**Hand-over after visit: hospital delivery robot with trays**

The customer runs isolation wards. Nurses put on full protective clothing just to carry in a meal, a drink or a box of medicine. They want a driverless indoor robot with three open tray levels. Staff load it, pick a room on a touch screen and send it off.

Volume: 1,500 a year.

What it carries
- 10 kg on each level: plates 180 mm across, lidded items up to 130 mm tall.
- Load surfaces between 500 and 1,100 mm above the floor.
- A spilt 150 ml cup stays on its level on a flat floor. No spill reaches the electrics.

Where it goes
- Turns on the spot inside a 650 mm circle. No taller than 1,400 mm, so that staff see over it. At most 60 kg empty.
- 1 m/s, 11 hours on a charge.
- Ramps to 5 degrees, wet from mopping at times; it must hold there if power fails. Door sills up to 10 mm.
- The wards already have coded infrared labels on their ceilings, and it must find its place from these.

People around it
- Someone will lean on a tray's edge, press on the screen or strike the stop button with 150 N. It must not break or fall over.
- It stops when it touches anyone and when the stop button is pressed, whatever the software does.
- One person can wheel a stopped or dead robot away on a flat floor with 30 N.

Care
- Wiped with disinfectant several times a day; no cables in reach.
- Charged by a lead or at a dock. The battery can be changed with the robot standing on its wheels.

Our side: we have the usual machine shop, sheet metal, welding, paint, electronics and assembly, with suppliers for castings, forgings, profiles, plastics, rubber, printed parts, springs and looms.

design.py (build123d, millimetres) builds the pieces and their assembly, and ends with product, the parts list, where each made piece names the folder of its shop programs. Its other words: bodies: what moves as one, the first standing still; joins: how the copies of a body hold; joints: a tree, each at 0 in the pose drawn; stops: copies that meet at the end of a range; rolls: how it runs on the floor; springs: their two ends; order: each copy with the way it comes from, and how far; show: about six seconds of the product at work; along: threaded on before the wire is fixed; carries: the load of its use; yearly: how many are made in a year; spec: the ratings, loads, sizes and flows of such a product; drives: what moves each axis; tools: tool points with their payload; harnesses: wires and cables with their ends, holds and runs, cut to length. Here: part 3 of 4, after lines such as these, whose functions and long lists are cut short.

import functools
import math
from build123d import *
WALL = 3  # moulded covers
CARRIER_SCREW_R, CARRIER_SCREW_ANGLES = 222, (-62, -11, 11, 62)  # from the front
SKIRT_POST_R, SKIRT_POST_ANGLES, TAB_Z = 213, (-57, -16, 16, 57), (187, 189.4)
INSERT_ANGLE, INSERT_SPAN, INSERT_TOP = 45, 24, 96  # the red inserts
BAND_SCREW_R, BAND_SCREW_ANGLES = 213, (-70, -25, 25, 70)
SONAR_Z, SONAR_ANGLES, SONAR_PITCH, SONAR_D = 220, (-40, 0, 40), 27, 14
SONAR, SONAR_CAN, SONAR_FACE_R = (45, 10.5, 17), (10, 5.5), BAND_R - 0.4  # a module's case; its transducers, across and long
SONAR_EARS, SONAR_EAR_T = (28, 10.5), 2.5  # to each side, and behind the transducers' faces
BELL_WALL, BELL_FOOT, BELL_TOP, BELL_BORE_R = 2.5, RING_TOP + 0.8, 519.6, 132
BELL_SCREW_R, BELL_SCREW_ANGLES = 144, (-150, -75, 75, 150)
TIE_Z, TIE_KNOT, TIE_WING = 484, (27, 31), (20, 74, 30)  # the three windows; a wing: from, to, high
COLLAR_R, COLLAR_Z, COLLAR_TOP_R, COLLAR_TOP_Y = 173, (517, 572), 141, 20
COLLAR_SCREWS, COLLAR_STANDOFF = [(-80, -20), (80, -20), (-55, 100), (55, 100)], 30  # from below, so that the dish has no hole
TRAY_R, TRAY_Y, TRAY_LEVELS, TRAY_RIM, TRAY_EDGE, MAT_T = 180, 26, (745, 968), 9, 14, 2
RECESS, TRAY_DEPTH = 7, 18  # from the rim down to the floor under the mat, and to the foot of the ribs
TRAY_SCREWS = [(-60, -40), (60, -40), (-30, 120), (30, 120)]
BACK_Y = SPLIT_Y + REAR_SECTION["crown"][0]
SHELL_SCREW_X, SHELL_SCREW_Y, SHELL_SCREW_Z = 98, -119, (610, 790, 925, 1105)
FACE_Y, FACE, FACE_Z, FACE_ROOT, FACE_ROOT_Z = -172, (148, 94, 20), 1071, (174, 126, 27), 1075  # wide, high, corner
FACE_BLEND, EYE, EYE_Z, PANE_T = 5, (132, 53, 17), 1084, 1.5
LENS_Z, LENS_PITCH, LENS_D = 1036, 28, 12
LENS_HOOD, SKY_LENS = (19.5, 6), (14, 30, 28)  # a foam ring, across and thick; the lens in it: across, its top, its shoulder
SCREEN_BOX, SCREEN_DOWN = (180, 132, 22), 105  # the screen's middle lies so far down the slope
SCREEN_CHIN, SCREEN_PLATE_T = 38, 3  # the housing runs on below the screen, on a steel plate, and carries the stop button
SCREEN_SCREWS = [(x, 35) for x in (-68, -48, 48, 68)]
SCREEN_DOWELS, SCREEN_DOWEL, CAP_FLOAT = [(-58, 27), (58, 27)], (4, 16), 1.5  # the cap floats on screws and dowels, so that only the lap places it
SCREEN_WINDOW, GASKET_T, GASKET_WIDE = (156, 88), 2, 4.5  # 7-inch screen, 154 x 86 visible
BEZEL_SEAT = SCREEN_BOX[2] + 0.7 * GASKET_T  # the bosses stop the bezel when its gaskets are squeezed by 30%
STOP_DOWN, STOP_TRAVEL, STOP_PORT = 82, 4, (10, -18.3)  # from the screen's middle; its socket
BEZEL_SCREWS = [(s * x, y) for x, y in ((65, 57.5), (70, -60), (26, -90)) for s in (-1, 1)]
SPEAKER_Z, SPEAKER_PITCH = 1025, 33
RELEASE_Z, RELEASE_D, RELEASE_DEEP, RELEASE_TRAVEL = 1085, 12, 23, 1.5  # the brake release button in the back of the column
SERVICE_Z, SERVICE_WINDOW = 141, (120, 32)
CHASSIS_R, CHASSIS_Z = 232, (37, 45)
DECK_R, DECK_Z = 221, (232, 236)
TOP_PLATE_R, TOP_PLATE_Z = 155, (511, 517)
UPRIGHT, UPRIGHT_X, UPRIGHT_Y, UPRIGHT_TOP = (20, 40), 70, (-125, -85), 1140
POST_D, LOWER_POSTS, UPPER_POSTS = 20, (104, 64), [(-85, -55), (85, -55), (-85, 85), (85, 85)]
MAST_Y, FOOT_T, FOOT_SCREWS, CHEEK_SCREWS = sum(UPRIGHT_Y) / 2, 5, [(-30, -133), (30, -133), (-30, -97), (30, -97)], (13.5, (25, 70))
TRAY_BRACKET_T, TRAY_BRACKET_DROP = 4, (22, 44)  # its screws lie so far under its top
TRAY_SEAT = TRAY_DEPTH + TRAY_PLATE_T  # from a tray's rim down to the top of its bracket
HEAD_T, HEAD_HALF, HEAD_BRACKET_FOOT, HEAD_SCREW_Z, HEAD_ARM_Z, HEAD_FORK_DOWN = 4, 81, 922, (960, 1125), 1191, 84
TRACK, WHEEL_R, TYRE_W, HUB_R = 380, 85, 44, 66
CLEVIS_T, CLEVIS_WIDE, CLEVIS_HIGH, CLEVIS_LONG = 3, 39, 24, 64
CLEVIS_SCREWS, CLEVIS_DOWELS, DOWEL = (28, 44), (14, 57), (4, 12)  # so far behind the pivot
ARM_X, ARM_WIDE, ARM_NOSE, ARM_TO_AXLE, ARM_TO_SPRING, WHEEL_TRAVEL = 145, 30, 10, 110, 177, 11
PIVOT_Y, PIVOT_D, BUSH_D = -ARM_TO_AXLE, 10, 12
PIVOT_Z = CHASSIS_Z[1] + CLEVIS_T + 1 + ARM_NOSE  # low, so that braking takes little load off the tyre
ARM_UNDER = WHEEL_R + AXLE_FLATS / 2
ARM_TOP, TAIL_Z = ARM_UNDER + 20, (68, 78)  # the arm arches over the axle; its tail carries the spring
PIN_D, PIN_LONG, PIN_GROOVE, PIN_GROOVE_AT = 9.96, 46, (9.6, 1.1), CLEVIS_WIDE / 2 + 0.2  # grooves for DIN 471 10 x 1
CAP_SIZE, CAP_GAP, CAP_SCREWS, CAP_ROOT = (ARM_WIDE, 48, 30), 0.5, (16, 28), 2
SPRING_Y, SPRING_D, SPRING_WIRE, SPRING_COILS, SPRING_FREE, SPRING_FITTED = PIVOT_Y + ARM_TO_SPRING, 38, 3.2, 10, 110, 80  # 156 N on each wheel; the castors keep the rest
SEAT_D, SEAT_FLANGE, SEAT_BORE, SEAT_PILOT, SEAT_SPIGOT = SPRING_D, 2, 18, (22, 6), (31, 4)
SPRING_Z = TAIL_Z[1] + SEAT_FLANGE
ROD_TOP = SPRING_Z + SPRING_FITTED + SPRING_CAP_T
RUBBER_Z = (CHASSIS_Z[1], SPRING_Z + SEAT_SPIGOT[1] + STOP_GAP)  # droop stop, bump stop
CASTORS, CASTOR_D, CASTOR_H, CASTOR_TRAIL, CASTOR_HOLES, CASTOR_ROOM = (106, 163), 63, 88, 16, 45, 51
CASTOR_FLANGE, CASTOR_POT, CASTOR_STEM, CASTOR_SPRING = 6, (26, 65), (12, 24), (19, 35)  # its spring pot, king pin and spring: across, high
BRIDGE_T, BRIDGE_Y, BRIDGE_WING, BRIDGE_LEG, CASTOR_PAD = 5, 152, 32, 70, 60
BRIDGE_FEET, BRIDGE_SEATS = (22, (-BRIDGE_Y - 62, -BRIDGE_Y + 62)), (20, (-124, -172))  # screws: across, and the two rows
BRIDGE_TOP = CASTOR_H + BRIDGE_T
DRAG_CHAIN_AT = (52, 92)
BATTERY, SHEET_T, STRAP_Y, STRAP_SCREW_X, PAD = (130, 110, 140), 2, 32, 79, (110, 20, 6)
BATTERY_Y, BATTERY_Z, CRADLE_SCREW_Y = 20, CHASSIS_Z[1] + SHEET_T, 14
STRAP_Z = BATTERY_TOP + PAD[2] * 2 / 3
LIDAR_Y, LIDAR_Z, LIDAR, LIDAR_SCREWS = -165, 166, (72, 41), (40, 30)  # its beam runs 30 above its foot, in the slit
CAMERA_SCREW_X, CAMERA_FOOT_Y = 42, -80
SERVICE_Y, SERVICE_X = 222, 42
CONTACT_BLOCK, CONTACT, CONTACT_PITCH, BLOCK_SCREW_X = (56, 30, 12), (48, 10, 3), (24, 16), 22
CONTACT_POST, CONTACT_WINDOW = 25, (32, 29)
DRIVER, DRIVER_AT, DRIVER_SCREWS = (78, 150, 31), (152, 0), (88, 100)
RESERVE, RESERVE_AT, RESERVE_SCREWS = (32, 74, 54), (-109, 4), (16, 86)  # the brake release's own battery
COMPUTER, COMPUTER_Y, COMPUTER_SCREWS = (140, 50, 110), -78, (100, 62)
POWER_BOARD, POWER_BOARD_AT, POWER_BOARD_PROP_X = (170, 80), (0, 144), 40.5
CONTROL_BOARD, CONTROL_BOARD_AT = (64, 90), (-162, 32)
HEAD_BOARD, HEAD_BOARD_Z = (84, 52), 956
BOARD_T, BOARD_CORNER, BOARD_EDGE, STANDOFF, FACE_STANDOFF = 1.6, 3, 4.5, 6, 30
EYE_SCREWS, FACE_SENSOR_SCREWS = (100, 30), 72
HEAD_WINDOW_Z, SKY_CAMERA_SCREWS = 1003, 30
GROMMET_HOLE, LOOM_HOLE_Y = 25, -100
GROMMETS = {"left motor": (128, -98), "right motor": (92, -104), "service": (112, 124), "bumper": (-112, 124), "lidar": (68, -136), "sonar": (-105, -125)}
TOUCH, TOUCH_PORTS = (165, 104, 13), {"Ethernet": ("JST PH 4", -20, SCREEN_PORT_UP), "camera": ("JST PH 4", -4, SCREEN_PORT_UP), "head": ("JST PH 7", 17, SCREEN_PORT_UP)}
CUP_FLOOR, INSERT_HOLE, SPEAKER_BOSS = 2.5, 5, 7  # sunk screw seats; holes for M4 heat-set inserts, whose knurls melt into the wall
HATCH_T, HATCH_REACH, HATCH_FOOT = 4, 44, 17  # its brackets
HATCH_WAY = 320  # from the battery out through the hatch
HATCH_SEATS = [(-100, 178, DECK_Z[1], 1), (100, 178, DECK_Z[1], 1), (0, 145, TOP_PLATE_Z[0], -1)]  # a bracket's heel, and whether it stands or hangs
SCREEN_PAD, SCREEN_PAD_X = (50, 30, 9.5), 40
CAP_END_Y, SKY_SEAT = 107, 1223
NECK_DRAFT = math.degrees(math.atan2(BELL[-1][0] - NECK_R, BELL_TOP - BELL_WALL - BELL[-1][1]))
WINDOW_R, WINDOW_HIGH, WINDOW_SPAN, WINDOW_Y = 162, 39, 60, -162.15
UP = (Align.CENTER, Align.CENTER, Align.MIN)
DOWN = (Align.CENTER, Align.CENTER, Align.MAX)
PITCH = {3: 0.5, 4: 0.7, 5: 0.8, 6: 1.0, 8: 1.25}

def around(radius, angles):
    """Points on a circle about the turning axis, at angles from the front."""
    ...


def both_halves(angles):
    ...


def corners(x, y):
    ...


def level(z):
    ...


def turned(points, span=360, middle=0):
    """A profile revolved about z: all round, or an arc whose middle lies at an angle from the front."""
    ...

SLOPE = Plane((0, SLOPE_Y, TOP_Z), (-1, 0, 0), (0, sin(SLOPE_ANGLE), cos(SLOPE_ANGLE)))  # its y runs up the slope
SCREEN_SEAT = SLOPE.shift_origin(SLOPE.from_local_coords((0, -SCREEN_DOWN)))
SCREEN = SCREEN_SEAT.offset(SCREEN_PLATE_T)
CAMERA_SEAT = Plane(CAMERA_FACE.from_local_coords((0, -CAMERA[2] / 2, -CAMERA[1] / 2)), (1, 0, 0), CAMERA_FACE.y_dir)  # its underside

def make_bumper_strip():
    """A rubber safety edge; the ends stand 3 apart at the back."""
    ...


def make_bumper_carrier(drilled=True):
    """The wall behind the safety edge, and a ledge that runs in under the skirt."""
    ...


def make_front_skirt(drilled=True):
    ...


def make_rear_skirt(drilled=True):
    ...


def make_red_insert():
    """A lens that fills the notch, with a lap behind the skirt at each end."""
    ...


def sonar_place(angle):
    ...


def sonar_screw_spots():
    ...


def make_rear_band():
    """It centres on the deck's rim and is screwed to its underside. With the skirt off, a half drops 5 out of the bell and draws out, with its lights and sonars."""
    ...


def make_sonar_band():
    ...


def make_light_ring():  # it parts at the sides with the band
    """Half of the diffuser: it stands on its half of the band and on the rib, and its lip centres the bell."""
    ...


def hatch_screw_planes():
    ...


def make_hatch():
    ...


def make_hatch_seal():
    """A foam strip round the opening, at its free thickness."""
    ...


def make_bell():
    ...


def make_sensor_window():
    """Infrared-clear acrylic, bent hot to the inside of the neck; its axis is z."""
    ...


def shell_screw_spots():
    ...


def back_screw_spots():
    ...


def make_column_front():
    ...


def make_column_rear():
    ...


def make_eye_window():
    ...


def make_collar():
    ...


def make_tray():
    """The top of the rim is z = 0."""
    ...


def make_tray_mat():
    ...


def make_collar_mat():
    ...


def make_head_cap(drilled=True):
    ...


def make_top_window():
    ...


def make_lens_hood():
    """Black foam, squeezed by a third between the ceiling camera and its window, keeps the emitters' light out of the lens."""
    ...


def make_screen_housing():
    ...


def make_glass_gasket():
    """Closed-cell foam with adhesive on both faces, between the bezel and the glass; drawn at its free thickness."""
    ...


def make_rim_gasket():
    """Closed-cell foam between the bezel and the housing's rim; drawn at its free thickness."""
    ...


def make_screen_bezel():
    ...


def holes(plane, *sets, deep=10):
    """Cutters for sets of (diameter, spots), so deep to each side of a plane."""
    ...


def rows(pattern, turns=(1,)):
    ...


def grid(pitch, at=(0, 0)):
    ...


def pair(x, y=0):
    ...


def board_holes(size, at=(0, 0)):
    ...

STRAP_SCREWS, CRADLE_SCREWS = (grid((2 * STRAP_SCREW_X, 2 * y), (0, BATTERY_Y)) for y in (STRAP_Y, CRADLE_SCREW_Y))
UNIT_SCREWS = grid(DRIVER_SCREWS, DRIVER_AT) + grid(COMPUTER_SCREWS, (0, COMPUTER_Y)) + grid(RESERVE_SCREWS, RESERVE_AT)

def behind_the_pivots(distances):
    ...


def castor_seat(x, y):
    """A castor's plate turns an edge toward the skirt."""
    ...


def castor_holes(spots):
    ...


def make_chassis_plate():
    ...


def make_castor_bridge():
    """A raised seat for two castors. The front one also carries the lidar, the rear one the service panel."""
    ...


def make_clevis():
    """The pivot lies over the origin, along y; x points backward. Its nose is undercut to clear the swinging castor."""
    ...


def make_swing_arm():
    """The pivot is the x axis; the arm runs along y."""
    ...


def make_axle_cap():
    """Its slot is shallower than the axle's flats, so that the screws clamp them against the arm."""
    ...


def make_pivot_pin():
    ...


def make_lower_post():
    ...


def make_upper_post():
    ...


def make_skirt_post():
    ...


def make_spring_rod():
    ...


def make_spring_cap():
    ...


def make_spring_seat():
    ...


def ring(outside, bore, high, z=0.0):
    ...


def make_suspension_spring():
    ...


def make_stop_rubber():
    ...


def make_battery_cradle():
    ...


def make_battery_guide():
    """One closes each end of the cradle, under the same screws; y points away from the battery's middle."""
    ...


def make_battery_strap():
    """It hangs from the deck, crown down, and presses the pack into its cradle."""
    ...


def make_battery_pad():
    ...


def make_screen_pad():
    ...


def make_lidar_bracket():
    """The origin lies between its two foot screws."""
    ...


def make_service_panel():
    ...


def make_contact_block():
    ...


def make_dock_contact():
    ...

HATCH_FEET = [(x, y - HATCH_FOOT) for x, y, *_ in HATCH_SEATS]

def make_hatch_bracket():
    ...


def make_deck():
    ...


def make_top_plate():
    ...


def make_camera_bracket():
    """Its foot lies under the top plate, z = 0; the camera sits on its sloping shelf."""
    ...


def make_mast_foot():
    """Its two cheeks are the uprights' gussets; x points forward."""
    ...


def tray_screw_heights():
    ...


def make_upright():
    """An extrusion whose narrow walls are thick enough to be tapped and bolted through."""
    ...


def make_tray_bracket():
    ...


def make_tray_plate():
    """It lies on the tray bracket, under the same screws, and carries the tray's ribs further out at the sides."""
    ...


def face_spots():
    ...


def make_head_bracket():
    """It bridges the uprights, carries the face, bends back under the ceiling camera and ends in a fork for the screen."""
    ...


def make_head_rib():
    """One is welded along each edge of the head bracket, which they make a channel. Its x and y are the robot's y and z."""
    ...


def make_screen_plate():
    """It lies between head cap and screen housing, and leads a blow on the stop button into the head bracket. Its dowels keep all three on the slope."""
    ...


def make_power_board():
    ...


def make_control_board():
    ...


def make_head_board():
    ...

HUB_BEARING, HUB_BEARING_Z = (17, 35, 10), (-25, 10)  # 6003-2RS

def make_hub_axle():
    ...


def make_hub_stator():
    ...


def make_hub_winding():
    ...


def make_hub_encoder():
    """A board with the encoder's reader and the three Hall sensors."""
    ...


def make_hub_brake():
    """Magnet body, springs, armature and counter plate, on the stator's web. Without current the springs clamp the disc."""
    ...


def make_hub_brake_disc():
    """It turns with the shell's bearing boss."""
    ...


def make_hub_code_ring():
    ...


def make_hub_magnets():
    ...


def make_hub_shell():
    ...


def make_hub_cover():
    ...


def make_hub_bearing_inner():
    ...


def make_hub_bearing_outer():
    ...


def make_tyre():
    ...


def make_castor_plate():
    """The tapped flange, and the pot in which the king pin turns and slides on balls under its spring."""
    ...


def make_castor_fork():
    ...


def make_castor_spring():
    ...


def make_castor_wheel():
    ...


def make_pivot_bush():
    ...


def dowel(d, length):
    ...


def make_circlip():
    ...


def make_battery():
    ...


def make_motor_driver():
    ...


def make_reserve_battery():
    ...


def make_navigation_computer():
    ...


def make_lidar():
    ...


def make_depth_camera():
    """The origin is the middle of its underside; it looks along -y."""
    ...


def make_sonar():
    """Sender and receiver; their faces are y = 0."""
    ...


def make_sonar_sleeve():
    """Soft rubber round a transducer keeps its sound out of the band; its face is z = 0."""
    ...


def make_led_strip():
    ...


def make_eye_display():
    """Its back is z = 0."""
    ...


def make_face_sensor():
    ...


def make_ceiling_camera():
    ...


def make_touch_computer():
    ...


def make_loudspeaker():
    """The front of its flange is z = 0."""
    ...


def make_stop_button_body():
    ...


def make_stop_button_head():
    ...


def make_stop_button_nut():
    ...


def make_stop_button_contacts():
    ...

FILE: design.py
def make_release_button_body():
    r = RELEASE_D / 2
    with BuildPart() as body:
        add(turned([(0, -18), (r - 1, -18), (r - 1, -12), (r, -12), (r, 0), (7, 0), (7, 0.7), (6.2, 1.5), (4.6, 1.5), (4.6, -1.1 - RELEASE_TRAVEL), (0, -1.1 - RELEASE_TRAVEL)]))
        with Locations((0, 0, -RELEASE_DEEP)), GridLocations(5, 0, 2, 1):  # solder tags
            Box(0.5, 2.2, 5, align=UP)
    return body.part


def make_release_button_head():
    with BuildPart() as head:
        add(turned([(0, -1), (4.5, -1), (4.5, 1.8, 0.25), (0, 1.8)]))
    return head.part


def make_release_button_nut():
    """As it sits behind a 2 mm panel."""
    with BuildPart() as nut:
        with BuildSketch(level(-2)):
            RegularPolygon(7, 6, major_radius=False)
            Circle(RELEASE_D / 2 + 0.04, mode=Mode.SUBTRACT)
        extrude(amount=-3)
    return nut.part


def make_power_switch():
    with BuildPart() as switch:
        add(turned([(0, -14), (9.9, -14), (9.9, -7), (10.4, -SHEET_T - 0.1), (9.9, -SHEET_T - 0.1), (9.9, 0), (11.5, 0), (11.5, 2, 1), (0, 2)]))
        with Locations(Location((0, 0, 1.5), (10, 0, 0))):  # rocker
            Cylinder(8.3, 5)
        with Locations((0, 0, -14)), GridLocations(0, 7, 1, 2):
            Box(4.8, 0.8, 8, align=DOWN)
    return switch.part


def make_charge_socket():
    """GX16: the flange lies on the back of the panel, z = 0."""
    with BuildPart() as socket:
        add(turned([(0, -7.5), (8, -7.5), (8, -2.5), (9.5, -2.5), (9.5, 0), (8, 0), (8, 11.5), (6.6, 11.5), (6.6, 1), (0, 1)]))
        with Locations((0, 0, -12)), GridLocations(7.6, 0, 2, 1):
            Cylinder(1, 21, align=UP)
    return socket.part


def hexagon(flats, high, bore):
    with BuildPart(mode=Mode.PRIVATE) as nut:
        with BuildSketch():
            RegularPolygon(flats / 2, 6, major_radius=False)
            Circle(bore / 2, mode=Mode.SUBTRACT)
        extrude(amount=high)
    return nut.part


def snap_bush(plate_z):
    r, panel = GROMMET_HOLE / 2 - 0.1, plate_z[1] - plate_z[0]
    with BuildPart() as bush:
        add(turned([(r - 1.4, -3), (r - 0.3, -3), (r + 0.8, -0.2), (r, -0.2), (r, panel), (r + 2, panel), (r + 2, panel + 1.5, 1), (r - 1.4, panel + 1.5, 1)]))
        with Locations((0, 0, panel)), PolarLocations(r, 6):  # slits between its catches
            Box(5, 1.5, 2 * panel, align=DOWN, mode=Mode.SUBTRACT)
    return bush.part


def make_drag_chain():
    """An eye under the chassis plate, and a ball chain that leads static charge to the floor."""
    with BuildPart() as chain:
        with BuildSketch():
            with Locations((5, 0)):
                SlotCenterToCenter(10, 8)
            Circle(2.15, mode=Mode.SUBTRACT)
        extrude(amount=-1)
        with Locations((11, 0, 0)):
            Cylinder(0.5, CHASSIS_Z[0] - 3, align=DOWN)
            with Locations(*[(0, 0, 2.3 - CHASSIS_Z[0] + 4.2 * k) for k in range(8)]):
                Sphere(1.6)
    return chain.part


def standoff(length, size=3):
    with BuildPart() as spacer:
        with BuildSketch():
            RegularPolygon({3: 5.5, 4: 7}[size] / 2, 6, major_radius=False)
        extrude(amount=length)
        Cylinder(size / 2, 2 * size, align=DOWN)
        add(holes(level(length), (size, [(0, 0)]), deep=standoff_depth(length)), mode=Mode.SUBTRACT)
    return spacer.part


def standoff_depth(length):
    return min(length - 1.5, 8)


def make_clinch_nut():
    with BuildPart() as nut:
        add([ring(8.7, 5, 2), ring(6.4, 5, 0.9, -0.9)])
    return nut.part


@functools.cache
def screw(name):
    """A standard screw by its name; the face that bears is z = 0."""
    standard, size = name.split()
    d, length = (float(v) for v in size.lstrip("M").split("x"))
    r, key = d / 2, {3: 2, 4: 2.5, 5: 3, 6: 4, 8: 5}.get(d)
    if standard == "ISO4762":
        wide, key = {3: (5.5, 2.5), 4: (7, 3), 5: (8.5, 4), 6: (10, 5), 8: (13, 6)}[d]
        head = [(r, 0), (wide / 2, 0), (wide / 2, 0.9 * d), (0.45 * wide, d)]
    elif standard == "ISO4017":
        head = [(r, 0), (d, 0), (d, 0.6 * d), (0.85 * d, 0.7 * d)]
    elif standard == "ISO10642":
        head = [(r, -0.62 * d), (1.12 * d, 0)]
    else:
        high = (0.55 if standard == "ISO7380" else 0.8) * d
        head = [(r, 0), (0.95 * d, 0), (0.95 * d, 0.2 * high), (0.75 * d, 0.7 * high), (0.42 * d, high)]
    top = head[-1][1]
    with BuildPart() as bolt:
        add(turned([(0, -length), (0.78 * r, -length), (r, 0.12 * d - length), *head, (0, top)]))
        with BuildSketch(level(top)):
            if standard == "TAPPING":
                Rectangle(d, 0.7)
                Rectangle(0.7, d)
            elif standard == "ISO4017":
                Circle(2 * d)
                RegularPolygon(0.875 * d - 0.05, 6, major_radius=False, mode=Mode.SUBTRACT)
            else:
                RegularPolygon(key / 2, 6, major_radius=False)
        extrude(amount=-top if standard == "ISO4017" else -0.4 * d, mode=Mode.SUBTRACT)
    return bolt.part


# ---------------------------------------------------------------- places

X, Y, Z = Vector(1, 0, 0), Vector(0, 1, 0), Vector(0, 0, 1)
SIDES = {"left": 1, "right": -1}  # as the robot travels
HEAD_FRONT = UPRIGHT_Y[0] - HEAD_T
BOARD_Z = DECK_Z[1] + STANDOFF


def seat(point, way, across=X):
    """A place whose z points along way."""
    return Plane(point, Y if abs(Vector(way).X) > 0.9 else across, way).location


def on_level(z, spots, way=Z):
    return [seat((x, y, z), way) for x, y in spots]


def on_face(y, spots, way):
    return [seat((x, y, z), way) for x, z in spots]


def on_screen(height, spots, way=Z):
    return [SCREEN.location * place for place in on_level(height, spots, way)]


wheel_places = [seat((s * TRACK / 2, 0, WHEEL_R), X * s) for s in SIDES.values()]
arm_places = [Pos(s * ARM_X, PIVOT_Y, PIVOT_Z) for s in SIDES.values()]
rod_spots = [(s * ARM_X, SPRING_Y) for s in SIDES.values()]
castor_places = [Pos(x, y, CASTOR_H) * Rot(0, 0, -90) for x, y in corners(*CASTORS)]
castor_screw_spots = castor_holes(corners(*CASTORS))
CASTOR_SPRING_Z = CASTOR_H + CASTOR_STEM[1] + 3
skirt_post_spots = around(SKIRT_POST_R, both_halves(SKIRT_POST_ANGLES))
sonar_places = [sonar_place(a) for a in SONAR_ANGLES]
deck_board_spots = board_holes(POWER_BOARD, POWER_BOARD_AT) + board_holes(CONTROL_BOARD, CONTROL_BOARD_AT)
head_board_spots = board_holes(HEAD_BOARD, (0, HEAD_BOARD_Z))
contact_spots = [(0, SERVICE_Z + s * CONTACT_PITCH[1] / 2) for s in (-1, 1)]
LUG_Y = SERVICE_Y + CONTACT_BLOCK[2] - CONTACT_POST  # strip, post and ring lug are clamped metal to metal, well behind the panel
stop_place, = on_screen(BEZEL_SEAT + CUP_FLOOR, [(0, -STOP_DOWN)])
release_place = seat((0, BACK_Y, RELEASE_Z), Y)
SPEAKER_Y = BACK_Y - WALL - SPEAKER_BOSS

# Screws by their job: the standard part, and where each one's head bears. Those in tapped metal have a locking patch.
SCREWS = {
    "Castor screw": ("ISO4762 M6x12", on_level(BRIDGE_TOP, castor_screw_spots)),
    "Bridge screw": ("ISO4762 M6x12", on_level(CHASSIS_Z[1] + BRIDGE_T, rows(BRIDGE_FEET, (1, -1)))),
    "Clevis screw": ("ISO4762 M6x10", on_level(CHASSIS_Z[1] + CLEVIS_T, behind_the_pivots(CLEVIS_SCREWS))),
    "Axle screw": ("ISO4762 M6x45", on_level(ARM_UNDER - CAP_GAP - CAP_SIZE[2], [spot for s in SIDES.values() for spot in grid(CAP_SCREWS, (s * ARM_X, 0))], -Z)),  # tightened crosswise to 5 N m
    "Rod screw": ("ISO4762 M6x16", on_level(CHASSIS_Z[0], rod_spots, -Z)),
    "Spring screw": ("ISO4762 M6x12", on_level(ROD_TOP + 1.6, rod_spots)),
    "Strap screw": ("ISO4762 M5x8", on_level(DECK_Z[1] + SHEET_T, STRAP_SCREWS)),
    "Cradle screw": ("ISO7380 M5x10", on_level(BATTERY_Z + SHEET_T, CRADLE_SCREWS)),
    "Chain screw": ("ISO7380 M4x6", on_level(CHASSIS_Z[0] - 1, [DRAG_CHAIN_AT], -Z)),
    "Carrier screw": ("TAPPING 4.2x19", on_level(CHASSIS_Z[0], around(CARRIER_SCREW_R, both_halves(CARRIER_SCREW_ANGLES)), -Z)),
    "Lidar screw": ("ISO4762 M3x8", on_level(LIDAR_Z - 3, grid(LIDAR_SCREWS, (0, LIDAR_Y)), -Z)),
    "Lidar bracket screw": ("ISO4762 M5x10", on_level(BRIDGE_TOP + 3, rows(BRIDGE_SEATS)[:2])),
    "Panel screw": ("ISO4762 M5x10", on_level(BRIDGE_TOP + SHEET_T, rows(BRIDGE_SEATS, (-1,)))),
    "Block screw": ("ISO7380 M4x12", on_face(SERVICE_Y - SHEET_T, pair(BLOCK_SCREW_X, SERVICE_Z), -Y)),
    "Contact screw": ("ISO10642 M3x10", on_face(SERVICE_Y + CONTACT_BLOCK[2] + CONTACT[2], grid(CONTACT_PITCH, (0, SERVICE_Z)) + contact_spots, Y)),
    "Skirt post screw": ("ISO7380 M4x16", on_level(CHASSIS_Z[0], skirt_post_spots, -Z)),
    "Skirt screw": ("ISO4017 M4x10", on_level(TAB_Z[1], skirt_post_spots)),  # in service, a spanner reaches them through the lidar slit
    "Post screw": ("ISO4762 M8x20", on_level(CHASSIS_Z[0], corners(*LOWER_POSTS), -Z) + on_level(DECK_Z[0], UPPER_POSTS, -Z) + on_level(DECK_Z[1], corners(*LOWER_POSTS)) + on_level(TOP_PLATE_Z[1], UPPER_POSTS)),
    "Unit screw": ("ISO7380 M4x8", on_level(DECK_Z[1] + 3, UNIT_SCREWS)),
    "Board screw": ("ISO4762 M3x5", on_level(BOARD_Z + BOARD_T, deck_board_spots) + on_face(HEAD_FRONT - STANDOFF - BOARD_T, head_board_spots, -Y)),

    "Band screw": ("ISO7380 M4x8", on_level(DECK_Z[0] - WALL, around(BAND_SCREW_R, both_halves(BAND_SCREW_ANGLES)), -Z)),
    "Sonar screw": ("TAPPING 2.9x9.5", on_level(SONAR_Z + SONAR[2] / 2 - SONAR_EAR_T, sonar_screw_spots(), -Z)),
    "Camera screw": ("ISO7380 M4x6", [CAMERA_SEAT.location * place for place in on_level(-SHEET_T, pair(CAMERA_SCREW_X), -Z)] + on_level(TOP_PLATE_Z[0] - SHEET_T, pair(CAMERA_SCREW_X, CAMERA_FOOT_Y), -Z)),
    "Bell screw": ("ISO7380 M4x8", on_level(BELL_TOP, around(BELL_SCREW_R, BELL_SCREW_ANGLES))),
    "Hatch bracket screw": ("ISO7380 M4x10", on_level(DECK_Z[1] + HATCH_T, HATCH_FEET[:2]) + on_level(TOP_PLATE_Z[0] - HATCH_T, HATCH_FEET[2:], -Z)),
    "Hatch screw": ("ISO7380 M4x8", [plane.offset(CUP_FLOOR).location for plane in hatch_screw_planes()]),
    "Collar screw": ("ISO7380 M4x12", on_level(TOP_PLATE_Z[0], COLLAR_SCREWS, -Z)),  # reached through the hatch
    "Cheek screw": ("ISO4762 M5x25", [seat((s * (UPRIGHT_X + UPRIGHT[0] / 2), MAST_Y + y, TOP_PLATE_Z[1] + z), X * s) for s in (-1, 1) for y, z in rows(CHEEK_SCREWS)]),
    "Mast screw": ("ISO4762 M6x12", on_level(TOP_PLATE_Z[1] + FOOT_T, FOOT_SCREWS)),
    "Tray bracket screw": ("ISO7380 M6x16", on_face(UPRIGHT_Y[1] + TRAY_BRACKET_T, [spot for z in tray_screw_heights() for spot in pair(UPRIGHT_X, z)], Y)),
    "Head bracket screw": ("ISO7380 M5x12", on_face(HEAD_FRONT, [spot for z in HEAD_SCREW_Z for spot in pair(UPRIGHT_X, z)], -Y)),
    "Face screw": ("ISO4762 M3x10", on_face(UPRIGHT_Y[0], face_spots(), Y)),
    "Ceiling camera screw": ("ISO4762 M3x10", on_level(HEAD_ARM_Z - HEAD_T, pair(SKY_CAMERA_SCREWS / 2), -Z)),
    "Speaker screw": ("TAPPING 2.9x6.5", on_face(SPEAKER_Y - 0.8, grid((SPEAKER_PITCH, SPEAKER_PITCH), (0, SPEAKER_Z)), -Y)),
    "Back screw": ("ISO7380 M4x10", on_face(UPRIGHT_Y[1] + CUP_FLOOR, back_screw_spots(), Y)),
    "Shell screw": ("ISO7380 M4x10", on_face(SHELL_SCREW_Y + CUP_FLOOR, shell_screw_spots(), Y)),
    "Screen screw": ("ISO7380 M5x16", on_screen(CUP_FLOOR + 1.2, SCREEN_SCREWS)),
    "Bezel screw": ("TAPPING 2.9x9.5", on_screen(BEZEL_SEAT + CUP_FLOOR, BEZEL_SCREWS)),
    "Tray screw": ("ISO7380 M4x12", [place for z in TRAY_LEVELS for place in on_level(z - TRAY_SEAT - TRAY_BRACKET_T, TRAY_SCREWS, -Z)]),
}


def copies(piece, places):
    return [place * piece for place in places]


def screws(job):
    return copies(screw(SCREWS[job][0]), SCREWS[job][1])


if __name__ == "__main__":
    front_and_rear = [Rot(0, 0, 0), Rot(0, 0, 180)]
    assembly = Compound(children=[
        Pos(0, 0, CHASSIS_Z[0]) * make_chassis_plate(),  # Chassis plate-1
        *copies(make_castor_bridge(), [turn * Pos(0, -BRIDGE_Y, CHASSIS_Z[1]) for turn in front_and_rear]),  # Castor bridge
        *copies(make_castor_plate(), [Pos(0, 0, CASTOR_H) * castor_seat(*at) for at in corners(*CASTORS)]),  # Castor plate
        *copies(make_castor_fork(), castor_places),  # Castor fork
        *copies(make_castor_wheel(), castor_places),  # Castor wheel
        *copies(make_castor_spring(), on_level(CASTOR_SPRING_Z, corners(*CASTORS))),  # Castor spring
        *copies(dowel(*DOWEL), on_level(CHASSIS_Z[0], behind_the_pivots(CLEVIS_DOWELS))),  # Clevis dowel
        *copies(make_clevis(), [Pos(s * ARM_X, PIVOT_Y, CHASSIS_Z[1]) * Rot(0, 0, 90) for s in SIDES.values()]),  # Clevis
        *copies(make_swing_arm(), arm_places),  # Swing arm
        *copies(make_pivot_bush(), [arm * seat((s * ARM_WIDE / 2, 0, 0), X * s) for arm in arm_places for s in (1, -1)]),  # Pivot bush
        *copies(make_pivot_pin(), [arm * Rot(0, 90, 0) for arm in arm_places]),  # Pivot pin
        *copies(make_circlip(), [arm * seat((s * (PIN_GROOVE_AT + 0.05), 0, 0), X * s) for arm in arm_places for s in (1, -1)]),  # Circlip
        *copies(make_axle_cap(), [Pos(s * ARM_X, 0, ARM_UNDER - CAP_GAP) for s in SIDES.values()]),  # Axle cap
        *copies(make_hub_axle(), wheel_places),  # Hub axle
        *copies(make_hub_stator(), wheel_places),  # Hub stator
        *copies(make_hub_winding(), wheel_places),  # Hub winding
        *copies(make_hub_encoder(), wheel_places),  # Hub encoder
        *copies(make_hub_brake(), wheel_places),  # Hub brake
        *copies(make_hub_brake_disc(), wheel_places),  # Hub brake disc
        *copies(make_hub_bearing_inner(), [wheel * Pos(0, 0, z) for wheel in wheel_places for z in HUB_BEARING_Z]),  # Hub bearing inner
        *copies(make_hub_bearing_outer(), [wheel * Pos(0, 0, z) for wheel in wheel_places for z in HUB_BEARING_Z]),  # Hub bearing outer
        *copies(make_hub_code_ring(), wheel_places),  # Hub code ring
        *copies(make_hub_magnets(), wheel_places),  # Hub magnets
        *copies(make_hub_shell(), wheel_places),  # Hub shell
        *copies(make_hub_cover(), wheel_places),  # Hub cover
        *copies(make_tyre(), wheel_places),  # Tyre
        *copies(make_spring_rod(), on_level(CHASSIS_Z[1], rod_spots)),  # Spring rod
        *copies(make_stop_rubber(), [place for z in RUBBER_Z for place in on_level(z, rod_spots)]),  # Stop rubber
        *copies(make_spring_seat(), on_level(TAIL_Z[1] - SEAT_PILOT[1] + 0.5, rod_spots)),  # Spring seat
        *copies(make_suspension_spring(), on_level(SPRING_Z, rod_spots)),  # Suspension spring
        *copies(make_spring_cap(), on_level(ROD_TOP, rod_spots, -Z)),  # Spring cap
        *copies(ring(18, 6.4, 1.6), on_level(ROD_TOP, rod_spots)),  # Cap washer
        Pos(*DRAG_CHAIN_AT, CHASSIS_Z[0]) * make_drag_chain(),  # Drag chain-1
        Pos(0, BATTERY_Y, CHASSIS_Z[1]) * make_battery_cradle(),  # Battery cradle-1
        *copies(make_battery_guide(), [Pos(0, BATTERY_Y, BATTERY_Z) * Rot(0, 0, s * 90) for s in (-1, 1)]),  # Battery guide
        Pos(0, BATTERY_Y, BATTERY_Z) * make_battery(),  # Battery-1
        *copies(make_battery_pad(), [Pos(0, BATTERY_Y + s * STRAP_Y, STRAP_Z - PAD[2]) for s in (-1, 1)]),  # Battery pad
        *copies(make_battery_strap(), [seat((0, BATTERY_Y + s * STRAP_Y, DECK_Z[1] + SHEET_T), -Z, Y) for s in (-1, 1)]),  # Battery strap
        Pos(0, BRIDGE_SEATS[1][0], BRIDGE_TOP) * make_lidar_bracket(),  # Lidar bracket-1
        Pos(0, LIDAR_Y, LIDAR_Z) * make_lidar(),  # Lidar-1
        Pos(0, 0, BRIDGE_TOP) * make_service_panel(),  # Service panel-1
        seat((SERVICE_X, SERVICE_Y, SERVICE_Z), Y) * make_power_switch(),  # Power switch-1
        seat((-SERVICE_X, SERVICE_Y - SHEET_T, SERVICE_Z), Y) * make_charge_socket(),  # Charge socket-1
        seat((-SERVICE_X, SERVICE_Y, SERVICE_Z), Y) * hexagon(18, 2, 16),  # Charge socket nut-1
        seat((0, SERVICE_Y, SERVICE_Z), Y) * make_contact_block(),  # Contact block-1
        *copies(make_dock_contact(), on_face(SERVICE_Y + CONTACT_BLOCK[2], contact_spots, Y)),  # Dock contact
        *copies(standoff(CONTACT_POST), on_face(LUG_Y, contact_spots, Y)),  # Contact post
        *copies(hexagon(5.5, 2.4, 3), on_face(LUG_Y - 0.8, contact_spots, -Y)),  # Contact nut
        *copies(make_bumper_carrier(), front_and_rear),  # Bumper carrier
        make_bumper_strip(),  # Bumper strip-1
        *copies(make_skirt_post(), on_level(CHASSIS_Z[1], skirt_post_spots)),  # Skirt post
        make_front_skirt(),  # Front skirt-1
        Rot(0, 0, 180) * make_rear_skirt(),  # Rear skirt-1
        *copies(make_red_insert(), [Rot(0, 0, s * (INSERT_ANGLE + 0.5)) for s in SIDES.values()]),  # Red insert
        *copies(make_lower_post(), on_level(CHASSIS_Z[1], corners(*LOWER_POSTS))),  # Lower post
        Pos(0, 0, DECK_Z[0]) * make_deck(),  # Deck-1
        *copies(snap_bush(DECK_Z), on_level(DECK_Z[0], GROMMETS.values())),  # Deck bush
        Pos(*DRIVER_AT, DECK_Z[1]) * make_motor_driver(),  # Motor driver-1
        Pos(*RESERVE_AT, DECK_Z[1]) * make_reserve_battery(),  # Reserve battery-1
        Pos(0, COMPUTER_Y, DECK_Z[1]) * make_navigation_computer(),  # Navigation computer-1
        *copies(standoff(STANDOFF), on_level(DECK_Z[1], deck_board_spots) + on_face(HEAD_FRONT, head_board_spots, -Y)),  # Board standoff
        Pos(*POWER_BOARD_AT, BOARD_Z) * make_power_board(),  # Power board-1
        Pos(*CONTROL_BOARD_AT, BOARD_Z) * make_control_board(),  # Control board-1
        make_sonar_band(),  # Sonar band-1
        Rot(0, 0, 180) * make_rear_band(),  # Rear band-1
        *copies(make_sonar(), sonar_places),  # Sonar
        *copies(make_sonar_sleeve(), [place * can for place in sonar_places for can in on_face(0, pair(SONAR_PITCH / 2), Y)]),  # Sonar sleeve
        *copies(make_led_strip(), front_and_rear),  # LED strip
        *copies(make_light_ring(), front_and_rear),  # Light ring
        *copies(make_upper_post(), on_level(DECK_Z[1], UPPER_POSTS)),  # Upper post
        Pos(0, 0, TOP_PLATE_Z[0]) * make_top_plate(),  # Top plate-1
        Pos(0, LOOM_HOLE_Y, TOP_PLATE_Z[0]) * snap_bush(TOP_PLATE_Z),  # Loom bush-1
        *copies(make_camera_bracket(), on_level(TOP_PLATE_Z[0], pair(CAMERA_SCREW_X))),  # Camera bracket
        CAMERA_SEAT.location * make_depth_camera(),  # Depth camera-1
        make_bell(),  # Bell-1
        Pos(0, WINDOW_Y, TIE_Z - 1) * Rot(-NECK_DRAFT, 0, 0) * Pos(0, WINDOW_R, 0) * make_sensor_window(),  # Sensor window-1
        *copies(make_hatch_bracket(), [seat((x, y, z), Z * way, X * way) for x, y, z, way in HATCH_SEATS]),  # Hatch bracket
        make_hatch_seal(),  # Hatch seal-1
        make_hatch(),  # Hatch-1
        make_collar(),  # Collar-1
        *copies(ring(INSERT_HOLE, 4, 8, -8), on_level(TOP_PLATE_Z[1] + COLLAR_STANDOFF, COLLAR_SCREWS, -Z)),  # Collar insert
        *copies(standoff(COLLAR_STANDOFF, 4), on_level(TOP_PLATE_Z[1] + COLLAR_STANDOFF, COLLAR_SCREWS, -Z)),  # Collar standoff
        Pos(0, COLLAR_TOP_Y, COLLAR_Z[1] - RECESS) * make_collar_mat(),  # Collar mat-1
        Pos(0, MAST_Y, TOP_PLATE_Z[1]) * Rot(0, 0, -90) * make_mast_foot(),  # Mast foot-1
        *copies(make_upright(), on_level(TOP_PLATE_Z[1], pair(UPRIGHT_X, MAST_Y))),  # Upright
        *copies(make_tray_bracket(), [Pos(0, 0, z - TRAY_SEAT) for z in TRAY_LEVELS]),  # Tray bracket
        *copies(make_tray_plate(), [Pos(0, 0, z - TRAY_SEAT) for z in TRAY_LEVELS]),  # Tray plate
        *copies(make_tray(), [Pos(0, TRAY_Y, z) for z in TRAY_LEVELS]),  # Tray
        *copies(ring(INSERT_HOLE, 4, 6, -6), [place for z in TRAY_LEVELS for place in on_level(z - TRAY_DEPTH, TRAY_SCREWS, -Z)]),  # Tray insert
        *copies(make_tray_mat(), [Pos(0, TRAY_Y, z - RECESS) for z in TRAY_LEVELS]),  # Tray mat
        make_head_bracket(),  # Head bracket-1
        *copies(make_head_rib(), [Plane.YZ.offset(x).location for x in (-HEAD_HALF - HEAD_T, HEAD_HALF)]),  # Head rib
        *copies(make_clinch_nut(), on_screen(-SCREEN_PLATE_T - WALL - HEAD_T, SCREEN_SCREWS, -Z)),  # Clinch nut
        seat((0, HEAD_FRONT - STANDOFF, HEAD_BOARD_Z), -Y) * make_head_board(),  # Head board-1
        *copies(standoff(FACE_STANDOFF), on_face(HEAD_FRONT - FACE_STANDOFF, face_spots(), Y)),  # Face standoff
        seat((0, HEAD_FRONT - FACE_STANDOFF, EYE_Z), -Y) * make_eye_display(),  # Eye display-1
        seat((0, HEAD_FRONT - FACE_STANDOFF, LENS_Z), -Y) * make_face_sensor(),  # Face sensor-1
        Pos(0, 0, HEAD_ARM_Z) * make_ceiling_camera(),  # Ceiling camera-1
        make_column_rear(),  # Column rear-1
        seat((0, SPEAKER_Y, SPEAKER_Z), Y, -X) * make_loudspeaker(),  # Loudspeaker-1
        release_place * make_release_button_body(),  # Release button body-1
        release_place * make_release_button_head(),  # Release button head-1
        release_place * Pos(0, 0, 2 - WALL) * make_release_button_nut(),  # Release button nut-1
        stop_place * make_stop_button_body(),  # Stop button body-1
        stop_place * make_stop_button_head(),  # Stop button head-1
        stop_place * make_stop_button_nut(),  # Stop button nut-1
        stop_place * make_stop_button_contacts(),  # Stop button contacts-1
        make_column_front(),  # Column front-1
        *copies(ring(INSERT_HOLE, 4, 8, -8), on_face(SHELL_SCREW_Y, shell_screw_spots(), Y)),  # Shell insert
        seat((0, FACE_Y + PANE_T, EYE_Z), -Y) * make_eye_window(),  # Eye window-1
        make_head_cap(),  # Head cap-1
        Pos(0, 0, HEAD_ARM_Z + SKY_LENS[2] - 1) * make_lens_hood(),  # Lens hood-1
        Pos(0, 0, SKY_SEAT) * make_top_window(),  # Top window-1
        SCREEN_SEAT.location * make_screen_plate(),  # Screen plate-1
        *copies(dowel(*SCREEN_DOWEL), on_screen(-SCREEN_PLATE_T - WALL - HEAD_T - 1, SCREEN_DOWELS)),  # Screen dowel
        SCREEN.location * make_screen_housing(),  # Screen housing-1
        *copies(ring(15, 5.3, 1.2), on_screen(CUP_FLOOR, SCREEN_SCREWS)),  # Screen washer
        *copies(make_screen_pad(), on_screen(CUP_FLOOR, pair(SCREEN_PAD_X))),  # Screen pad
        SCREEN.offset(SCREEN_BOX[2] - TOUCH[2]).location * make_touch_computer(),  # Touch computer-1
        SCREEN.offset(BEZEL_SEAT - GASKET_T).location * make_glass_gasket(),  # Glass gasket-1
        SCREEN.offset(BEZEL_SEAT - GASKET_T).location * make_rim_gasket(),  # Rim gasket-1
        SCREEN.offset(BEZEL_SEAT).location * make_screen_bezel(),  # Screen bezel-1
        *screws("Castor screw"),  # Castor screw
        *screws("Bridge screw"),  # Bridge screw
        *screws("Clevis screw"),  # Clevis screw
        *screws("Axle screw"),  # Axle screw
        *screws("Rod screw"),  # Rod screw
        *screws("Spring screw"),  # Spring screw
        *screws("Strap screw"),  # Strap screw
        *screws("Cradle screw"),  # Cradle screw
        *screws("Chain screw"),  # Chain screw
        *screws("Carrier screw"),  # Carrier screw
        *screws("Lidar screw"),  # Lidar screw
        *screws("Lidar bracket screw"),  # Lidar bracket screw
        *screws("Panel screw"),  # Panel screw
        *screws("Block screw"),  # Block screw
        *screws("Contact screw"),  # Contact screw
        *screws("Skirt post screw"),  # Skirt post screw
        *screws("Skirt screw"),  # Skirt screw
        *screws("Post screw"),  # Post screw
        *screws("Unit screw"),  # Unit screw
        *screws("Board screw"),  # Board screw
        *screws("Band screw"),  # Band screw
        *screws("Sonar screw"),  # Sonar screw
        *screws("Camera screw"),  # Camera screw
        *screws("Bell screw"),  # Bell screw
        *screws("Hatch bracket screw"),  # Hatch bracket screw
        *screws("Hatch screw"),  # Hatch screw
        *screws("Collar screw"),  # Collar screw
        *screws("Cheek screw"),  # Cheek screw
        *screws("Mast screw"),  # Mast screw
        *screws("Tray bracket screw"),  # Tray bracket screw
        *screws("Head bracket screw"),  # Head bracket screw
        *screws("Face screw"),  # Face screw
        *screws("Ceiling camera screw"),  # Ceiling camera screw
        *screws("Speaker screw"),  # Speaker screw
        *screws("Back screw"),  # Back screw
        *screws("Shell screw"),  # Shell screw
        *screws("Screen screw"),  # Screen screw
        *screws("Bezel screw"),  # Bezel screw
        *screws("Tray screw"),  # Tray screw
    ])


# ---------------------------------------------------------------- product


def some(name, first, last=None):
    """The copies 1 to first, or first to last."""
    return [f"{name}-{k}" for k in (range(first, last + 1) if last else range(1, first + 1))]


def put(names, way, travel=60):
    return {"put": [names] if isinstance(names, str) else names, "from": [round(v, 4) for v in way], "travel": travel}


def drive_in(job, first=1, last=None, travel=None):
    """The step in which screws of one job go in along their axis."""
    name, places = SCREWS[job]
    return put(some(job, first, last or len(places)), places[first - 1].z_axis.direction, travel or float(name.split("x")[-1]) + 5)


def through_the_hatch(job, rise):
    """Screws that go in from inside the bell, brought between the rear posts."""
    return [{"put": [f"{job}-{k}"], "path": [[0, 0, rise], [-place.position.X / 2, 0, 0], [0, HATCH_WAY, 0]]} for k, place in enumerate(SCREWS[job][1], 1)]


def group(name, first, *steps):
    return {"group": name, "steps": [{"put": [first] if isinstance(first, str) else first}, *steps]}


def thread(d, start, way, length, male=False, pitch=None):
    return {"male": male, "d": d, "pitch": pitch or PITCH[d], "from": list(start), "to": list(Vector(*start) + way * length)}


def bought(name, material, finish, grams, **more):
    return {"bought": name, "material": material, "finish": finish, "grams": grams, **more}


def standoff_entry(length, grams, size=3):
    return bought(f"brass hexagon spacer M{size}, {length} high, with a stud {2 * size} long", "brass", "brass", grams,
                  threads=[thread(size, (0, 0, 0), -Z, 2 * size, True), thread(size, (0, 0, length), -Z, standoff_depth(length))])


WHITE, STEEL, GALVANISED, ALUMINIUM, ACETAL = "#f2f1ee plastic", "mild steel S235", "galvanised steel DX51D", "aluminium 6061-T6", "acetal (POM)"
MADE = [
    ("ABS", WHITE, ["Bumper carrier", "Front skirt", "Rear skirt", "Sonar band", "Rear band", "Collar", "Column front", "Column rear", "Tray", "Head cap", "Screen housing", "Screen bezel"]),
    ("ABS", "#0d86bd paint", ["Bell", "Hatch"]),
    ("PC", "#7c2233 plastic", ["Red insert"]),
    ("PC", "#8f93f7 plastic", ["Light ring"]),
    ("acrylic", "#0b0b12 plastic", ["Sensor window", "Top window"]),
    ("acrylic", "#0d0d2b plastic", ["Eye window"]),
    ("silicone", "#58738f rubber", ["Tray mat"]),
    ("silicone", "#36475a rubber", ["Collar mat"]),
    ("rubber NR", "black rubber", ["Stop rubber"]),
    ("foam", "black rubber", ["Battery pad", "Screen pad", "Lens hood", "Glass gasket"]),
    ("foam", "white rubber", ["Rim gasket"]),
    (STEEL, "#4a4a46 paint", ["Chassis plate"]),
    (STEEL, "white paint", ["Tray bracket", "Service panel", "Screen plate"]),
    (STEEL, "zinc steel", ["Castor bridge", "Clevis", "Deck", "Top plate", "Mast foot", "Hatch bracket"]),
    (GALVANISED, "zinc steel", ["Battery cradle", "Battery guide", "Battery strap", "Lidar bracket", "Camera bracket"]),
    (ALUMINIUM, "aluminium", ["Swing arm", "Axle cap", "Upper post", "Skirt post", "Spring cap"]),
    ("free-cutting steel 11SMnPb30", "zinc steel", ["Lower post"]),
    ("aluminium 6063-T6", "aluminium", ["Upright"]),
    ("aluminium 5052-H32", "aluminium", ["Head bracket", "Head rib"]),
    ("aluminium 5052-H32", "white paint", ["Tray plate"]),
    ("stainless steel 303", "stainless steel", ["Pivot pin", "Spring rod"]),
    ("spring steel", "blackened steel", ["Suspension spring"]),
    (ACETAL, "black plastic", ["Spring seat", "Contact block"]),
    ("brass C260", "nickel", ["Dock contact"]),
    ("FR4", "green plastic", ["Power board", "Control board", "Head board"]),
]
HUB_MOTOR = "brushless hub servo motor 170 mm, 48 V 150 W, 6 N m rated, 12 N m peak, spring-applied brake 5 N m with a 12 V 0.6 A coil, Hall sensors, 4096-count encoder, two 6003-2RS bearings, axle of tempered 42CrMo4"
CASTOR = "shock-absorbing swivel castor, flange 57 x 57 tapped M6, wheel 63 x 22 polyurethane, 60 kg, elastomer spring preloaded to 150 N, 25 N/mm, stroke 12"
STOP_BUTTON = "short-body latching mushroom emergency stop switch for a 16 mm hole, with its panel seal (IP65), two NC contacts, 1.5 A, with JST PH socket"
RELEASE_BUTTON = "panel push button 12 mm, momentary, flush, 2 A"
CHARGE_SOCKET = "two-pin charging socket GX16 with its nut, 125 V 7 A"
PIECES = {
    **{name: {"folder": name.lower().replace(" ", "_"), "material": material, "finish": finish} for material, finish, names in MADE for name in names},
    **{job: {"bought": name} for job, (name, _) in SCREWS.items()},
    "Hub axle": bought(HUB_MOTOR, "steel", "steel", 150),
    "Hub stator": bought(HUB_MOTOR, "steel", "dark grey paint", 790),
    "Hub winding": bought(HUB_MOTOR, "copper", "copper", 380),
    "Hub encoder": bought(HUB_MOTOR, "FR4", "green plastic", 10),
    "Hub brake": bought(HUB_MOTOR, "steel", "blackened steel", 240),
    "Hub brake disc": bought(HUB_MOTOR, "steel with friction linings", "dark grey paint", 20),
    "Hub bearing inner": bought(HUB_MOTOR, "steel", "steel", 14),
    "Hub bearing outer": bought(HUB_MOTOR, "steel", "steel", 25),
    "Hub code ring": bought(HUB_MOTOR, "ferrite", "black plastic", 8),
    "Hub magnets": bought(HUB_MOTOR, "neodymium", "nickel", 200),
    "Hub shell": bought(HUB_MOTOR, "aluminium with a steel yoke", "aluminium", 720),
    "Hub cover": bought(HUB_MOTOR, "aluminium", "aluminium", 150),
    "Tyre": bought(HUB_MOTOR, "rubber", "black rubber", 430),
    "Castor plate": bought(CASTOR, "zinc steel", "zinc steel", 275, threads=[thread(6, (x, y, 0), -Z, CASTOR_FLANGE) for x, y in grid((CASTOR_HOLES, CASTOR_HOLES))]),
    "Castor fork": bought(CASTOR, "zinc steel", "zinc steel", 115),
    "Castor spring": bought(CASTOR, "polyurethane", "yellow rubber", 6),
    "Castor wheel": bought(CASTOR, "polyurethane", "dark grey plastic", 70),
    "Pivot bush": bought("flanged plain bush 10 x 12 x 10, flange 18, plastic", "pa6", "dark grey plastic", 0.7),
    "Circlip": bought("shaft circlip DIN 471 10 x 1, groove 9.6 x 1.1", "spring steel", "blackened spring steel", 0.4, flexible=True),
    "Cap washer": bought("large washer ISO 7093 M6, 6.4 x 18 x 1.6", "steel", "zinc steel", 2.8),
    "Drag chain": bought("antistatic ball chain 3.2 x 40 with an M4 eye", "stainless steel", "stainless steel", 2),
    "Battery": bought("lithium-ion battery pack 48 V 12 Ah (13S4P), with protection board, thermistor, XT60 socket and webbing handle", "PVC", "#2457b8 plastic", 4500),
    "Reserve battery": bought("NiMH standby pack 12 V 2 Ah (10 x AA) in a flanged case, with resettable fuse and JST XH socket", "ABS", "dark grey plastic", 310),
    "Lidar": bought("2D lidar 72 x 41, 5 V 2.5 W, with USB lead", "ABS", "black plastic", 190, threads=[thread(3, (x, y, 0), Z, 7) for x, y in grid(LIDAR_SCREWS)]),
    "Depth camera": bought("stereo depth camera module 104 x 14 x 12, baseline 90, two M8 lenses and a pattern projector, 87 x 58 degrees, USB-C, 5 V 2.5 W", "aluminium", "black paint", 36, threads=[thread(4, (x, 0, 0), Z, 8) for x, _ in pair(CAMERA_SCREW_X)]),
    "Sonar": bought("ultrasonic range module 40 kHz, 5 V 0.1 W, two 10 mm transducers, two screw ears", "ABS", "black plastic", 15),
    "Sonar sleeve": bought("silicone damping sleeve for a 10 mm ultrasonic transducer in a 14 mm hole", "silicone", "black rubber", 0.6),
    "LED strip": bought("self-adhesive LED strip 5 mm, blue, 12 V 2 W, 660 long", "silicone", "#3040ff plastic", 10),
    "Bumper strip": bought("safety edge 30 x 13, EPDM with switch tape and 8k2 end resistor, switches after 1 mm, 1567 long, self-adhesive", "rubber EPDM", "black rubber", 494),
    "Hatch seal": bought("self-adhesive closed-cell EPDM foam strip 6 x 2, 920 long", "foam", "black rubber", 2),
    "Motor driver": bought("two-channel brushless servo driver 48 V, 2 x 15 A, isolated 12 V enable input, CAN", "aluminium", "black paint", 430),
    "Navigation computer": bought("fanless navigation computer 12 V 12 W, USB, Ethernet, serial port", "aluminium", "dark grey paint", 950),
    "Touch computer": bought("7-inch 1024 x 600 touch panel computer 12 V 8 W, 2.4 GHz wireless", "glass", "#10141c plastic", 340),
    "Ceiling camera": bought("infrared ceiling camera 120 degrees with eight emitters, USB, 5 V 2 W", "ABS", "black plastic", 55, threads=[thread(3, (x, 0, 0), Z, 8) for x, _ in pair(SKY_CAMERA_SCREWS / 2)]),
    "Eye display": bought("blue dot-matrix display module 132 x 50, serial, 5 V 1.5 W", "ABS", "#101040 plastic", 70, threads=[thread(3, (x, y, 0), Z, 7) for x, y in grid(EYE_SCREWS)]),
    "Face sensor": bought("three-beam infrared presence sensor 5 V 0.2 W", "ABS", "black plastic", 15, threads=[thread(3, (x, 0, 0), Z, 7) for x, _ in pair(FACE_SENSOR_SCREWS / 2)]),
    "Loudspeaker": bought("voice loudspeaker with a 40 mm square flange, 8 ohm, 3 W", "zinc steel", "black paint", 44),
    "Stop button body": bought(STOP_BUTTON, "pa6", "yellow plastic", 5, threads=[thread(16, (0, 0, -9.5), Z, 9, True, 1)]),
    "Stop button head": bought(STOP_BUTTON, "pa6", "red plastic", 6),
    "Stop button nut": bought(STOP_BUTTON, "pa6", "grey plastic", 1.5, threads=[thread(16, (0, 0, -CUP_FLOOR), -Z, 4, pitch=1)]),
    "Stop button contacts": bought(STOP_BUTTON, "pa6", "grey plastic", 5),
    "Release button body": bought(RELEASE_BUTTON, "stainless steel 304", "stainless steel", 5, threads=[thread(RELEASE_D, (0, 0, 0), -Z, 12, True, 0.75)]),
    "Release button head": bought(RELEASE_BUTTON, "stainless steel 304", "stainless steel", 0.8),
    "Release button nut": bought(RELEASE_BUTTON, "nickel brass", "nickel", 1.1, threads=[thread(RELEASE_D, (0, 0, -2), -Z, 3, pitch=0.75)]),
    "Power switch": bought("round rocker switch, hole 20, on-off, 10 A 250 V", "pa6", "black plastic", 5.7),
    "Charge socket": bought(CHARGE_SOCKET, "zinc alloy, nickel plated", "nickel", 11.7, threads=[thread(16, (0, 0, 0), Z, 11.5, True, 1)]),
    "Charge socket nut": bought(CHARGE_SOCKET, "brass, nickel plated", "nickel", 1.4, threads=[thread(16, (0, 0, 0), Z, 2, pitch=1)]),
    "Deck bush": bought("nylon snap bushing for a 25 mm hole in a 4 mm plate", "pa6", "black plastic", 1.2),
    "Loom bush": bought("nylon snap bushing for a 25 mm hole in a 6 mm plate", "pa6", "black plastic", 1.3),
    "Board standoff": standoff_entry(STANDOFF, 1.4),
    "Face standoff": standoff_entry(FACE_STANDOFF, 6.5),
    "Contact post": standoff_entry(CONTACT_POST, 5.4),
    "Collar standoff": standoff_entry(COLLAR_STANDOFF, 10.8, 4),
    "Screen washer": bought("large washer ISO 7093 M5, 5.3 x 15 x 1.2", "steel", "zinc steel", 1.5),
    "Clevis dowel": {"bought": "ISO2338 4x12"},
    "Screen dowel": {"bought": "ISO2338 4x16"},
    "Contact nut": {"bought": "ISO4032 M3"},
    "Clinch nut": {"bought": "CLINCH M5"},
    "Tray insert": {"bought": "INSERT M4x6"},
    "Shell insert": {"bought": "INSERT M4x8"},
    "Collar insert": {"bought": "INSERT M4x8"},
}

DRIVES = list(enumerate(SIDES.items(), 1))
CASTOR_NAMES = list(enumerate(["front right", "front left", "rear right", "rear left"], 1))


def hub_fixed(k):
    return [f"Hub {part}-{k}" for part in ("axle", "stator", "winding", "encoder", "brake")] + some("Hub bearing inner", 2 * k - 1, 2 * k)


def hub_turning(k):
    return [f"Hub {part}-{k}" for part in ("shell", "cover", "magnets", "code ring", "brake disc")] + [f"Tyre-{k}"] + some("Hub bearing outer", 2 * k - 1, 2 * k)

def castor_steps(bridge):
    units = [put([f"Castor {part}-{k}" for part in ("plate", "spring", "fork", "wheel")], -Z) for k in (2 * bridge - 1, 2 * bridge)]
    return [group(f"castors {bridge}", f"Castor bridge-{bridge}", *units, drive_in("Castor screw", 8 * bridge - 7, 8 * bridge)), put(f"@castors {bridge}", Z, 100)]


def drive_steps(k, side, s):
    return [
        group(f"{side} drive", f"Swing arm-{k}", put(f"Pivot bush-{2 * k - 1}", X, 15), put(f"Pivot bush-{2 * k}", -X, 15), put(f"Spring seat-{k}", Z, 20),
              put(hub_fixed(k) + hub_turning(k), -Z, 120), put(f"Axle cap-{k}", -Z, 80), drive_in("Axle screw", 4 * k - 3, 4 * k)),
        put(f"@{side} drive", Z, 200), put(f"Pivot pin-{k}", X * s, 70), put(f"Circlip-{2 * k - 1}", X, 10), put(f"Circlip-{2 * k}", -X, 10),
        put(f"Suspension spring-{k}", Z, 90),
        group(f"{side} spring cap", f"Spring cap-{k}", put(f"Stop rubber-{k + 2}", -Z, 10)), put(f"@{side} spring cap", Z),
    ]


def band_steps(k, name, *more):
    return [group(name.lower(), f"{name}-1", *more, {"put": [f"LED strip-{k}"], "in_place": "wound"}, put(f"Light ring-{k}", Z, 30)), put(f"@{name.lower()}", -Z, 40)]


def sonar_steps(k, place):
    inward = place.y_axis.direction
    return [group(f"sonar {k}", f"Sonar-{k}", put(some("Sonar sleeve", 2 * k - 1, 2 * k), -inward, 10)), put(f"@sonar {k}", inward, 45)]


ORDER = [
    {"put": ["Chassis plate-1"]},
    put(some("Clevis dowel", 4), Z, 15), put("Drag chain-1", -Z, 10), drive_in("Chain screw"),
    put(some("Spring rod", 2), Z), drive_in("Rod screw"), put(some("Stop rubber", 2), Z, 130),
    put(some("Lower post", 4), Z), drive_in("Post screw", 1, 4),
    *castor_steps(1), *castor_steps(2), drive_in("Bridge screw"),
    put(some("Clevis", 2), Z), drive_in("Clevis screw"),
    *[step for k, (side, s) in DRIVES for step in drive_steps(k, side, s)],
    put(some("Cap washer", 2), Z, 10), drive_in("Spring screw"),
    put("Battery cradle-1", Z, 200), put(some("Battery guide", 2), Z, 200), drive_in("Cradle screw"),
    group("lidar", "Lidar bracket-1", put("Lidar-1", Z), drive_in("Lidar screw")), put("@lidar", Z), drive_in("Lidar bracket screw"),
    group("contacts", "Contact block-1", put(some("Dock contact", 2), Y, 10), put(some("Contact post", 2), -Y, 20), drive_in("Contact screw"), put(some("Contact nut", 2), -Y, 10)),
    group("service panel", "Service panel-1", put("@contacts", Y, 20), drive_in("Block screw"), put("Charge socket-1", -Y, 20), put("Charge socket nut-1", Y, 20), put("Power switch-1", Y, 30)),
    put("Bumper carrier-1", -Y), put("Bumper carrier-2", Y), drive_in("Carrier screw"), {"put": ["Bumper strip-1"], "in_place": "wound"},  # rolled on once round, on its tape
    put("@service panel", Z), drive_in("Panel screw"),
    put(some("Skirt post", 8), Z), drive_in("Skirt post screw"),
    group("deck", "Deck-1", put(some("Deck bush", len(GROMMETS)), Z, 10), put(["Motor driver-1", "Navigation computer-1", "Reserve battery-1"], Z), drive_in("Unit screw"),
          put(some("Board standoff", 10), Z, 10), put(["Power board-1", "Control board-1"], Z), drive_in("Board screw", 1, 10), put(some("Upper post", 4), Z), drive_in("Post screw", 5, 8),
          *band_steps(1, "Sonar band", *[step for k, place in enumerate(sonar_places, 1) for step in sonar_steps(k, place)], drive_in("Sonar screw")),
          *band_steps(2, "Rear band"), drive_in("Band screw")),
    put("@deck", Z), drive_in("Post screw", 9, 12), put(some("Hatch bracket", 2), Z), drive_in("Hatch bracket screw", 1, 2),
    group("front skirt", "Front skirt-1", put(some("Red insert", 2), Y, 20)), put("@front skirt", -Y, 260), put("Rear skirt-1", Y, 260), drive_in("Skirt screw"),
    group("depth camera", "Depth camera-1", put(some("Camera bracket", 2), -CAMERA_SEAT.z_dir, 10), drive_in("Camera screw", 1, 2)),
    group("top plate", "Top plate-1", put("Loom bush-1", Z, 15), put("@depth camera", -Z, 20), drive_in("Camera screw", 3, 4),
          put("Hatch bracket-3", -Z, 20), drive_in("Hatch bracket screw", 3, 3)),
    put("@top plate", Z), drive_in("Post screw", 13, 16),
    group("bell", "Bell-1", put("Sensor window-1", Y, 30)), put("@bell", Z, 300), drive_in("Bell screw"),
    group("collar", "Collar-1", put(some("Collar insert", 4), -Z, 10), put(some("Collar standoff", 4), -Z, 10)), put("@collar", Z), *through_the_hatch("Collar screw", -80),
    group("eye display", "Eye display-1", put(some("Face standoff", 4), Y, 10)),
    group("face sensor", "Face sensor-1", put(some("Face standoff", 5, 6), Y, 10)),
    group("head frame", "Head bracket-1", put("Head rib-1", -X, 20), put("Head rib-2", X, 20),
          put(some("Clinch nut", len(SCREEN_SCREWS)), -SLOPE.z_dir, 10), put(some("Board standoff", 11, 14), -Y, 10), put("Head board-1", -Y, 20), drive_in("Board screw", 11, 14),
          put("@eye display", -Y, 20), put("@face sensor", -Y, 20), drive_in("Face screw"), put("Ceiling camera-1", Z, 20), drive_in("Ceiling camera screw")),
    group("rear shell", "Column rear-1", put("Loudspeaker-1", -Y, 20), drive_in("Speaker screw"),
          put(["Release button body-1", "Release button head-1"], Y, 30), put("Release button nut-1", -Y, 25)),
    group("mast", "Mast foot-1", put("Upright-1", -X, 20), put("Upright-2", X, 20), drive_in("Cheek screw", 1, 4), drive_in("Cheek screw", 5, 8),
          put(some("Tray bracket", 2), Y, 20), drive_in("Tray bracket screw"), put("@head frame", -Y, 240), drive_in("Head bracket screw"), put("@rear shell", Y, 300), drive_in("Back screw")),
    put("@mast", Z), drive_in("Mast screw", travel=60),
    group("front shell", "Column front-1", put(some("Shell insert", 8), Y, 15), put("Eye window-1", -Y, 10)), put("@front shell", -Y, 150), drive_in("Shell screw"),
    put("Head cap-1", Y, 140), put("Lens hood-1", Z, 15), put("Top window-1", Z, 10),
    group("screen plate", "Screen plate-1", put(some("Screen dowel", 2), SLOPE.z_dir, 20)),
    put("@screen plate", SLOPE.z_dir), put("Screen housing-1", SLOPE.z_dir), put(some("Screen washer", len(SCREEN_SCREWS)), SLOPE.z_dir), drive_in("Screen screw"),
    group("bezel", "Screen bezel-1", put(["Glass gasket-1", "Rim gasket-1"], -SLOPE.z_dir, 10),
          put(["Stop button body-1", "Stop button head-1"], SLOPE.z_dir, 15), put("Stop button nut-1", -SLOPE.z_dir, 15), put("Stop button contacts-1", -SLOPE.z_dir, 15)),
    put(some("Screen pad", 2), SLOPE.z_dir), put("Touch computer-1", SLOPE.z_dir), put("@bezel", SLOPE.z_dir), drive_in("Bezel screw"),
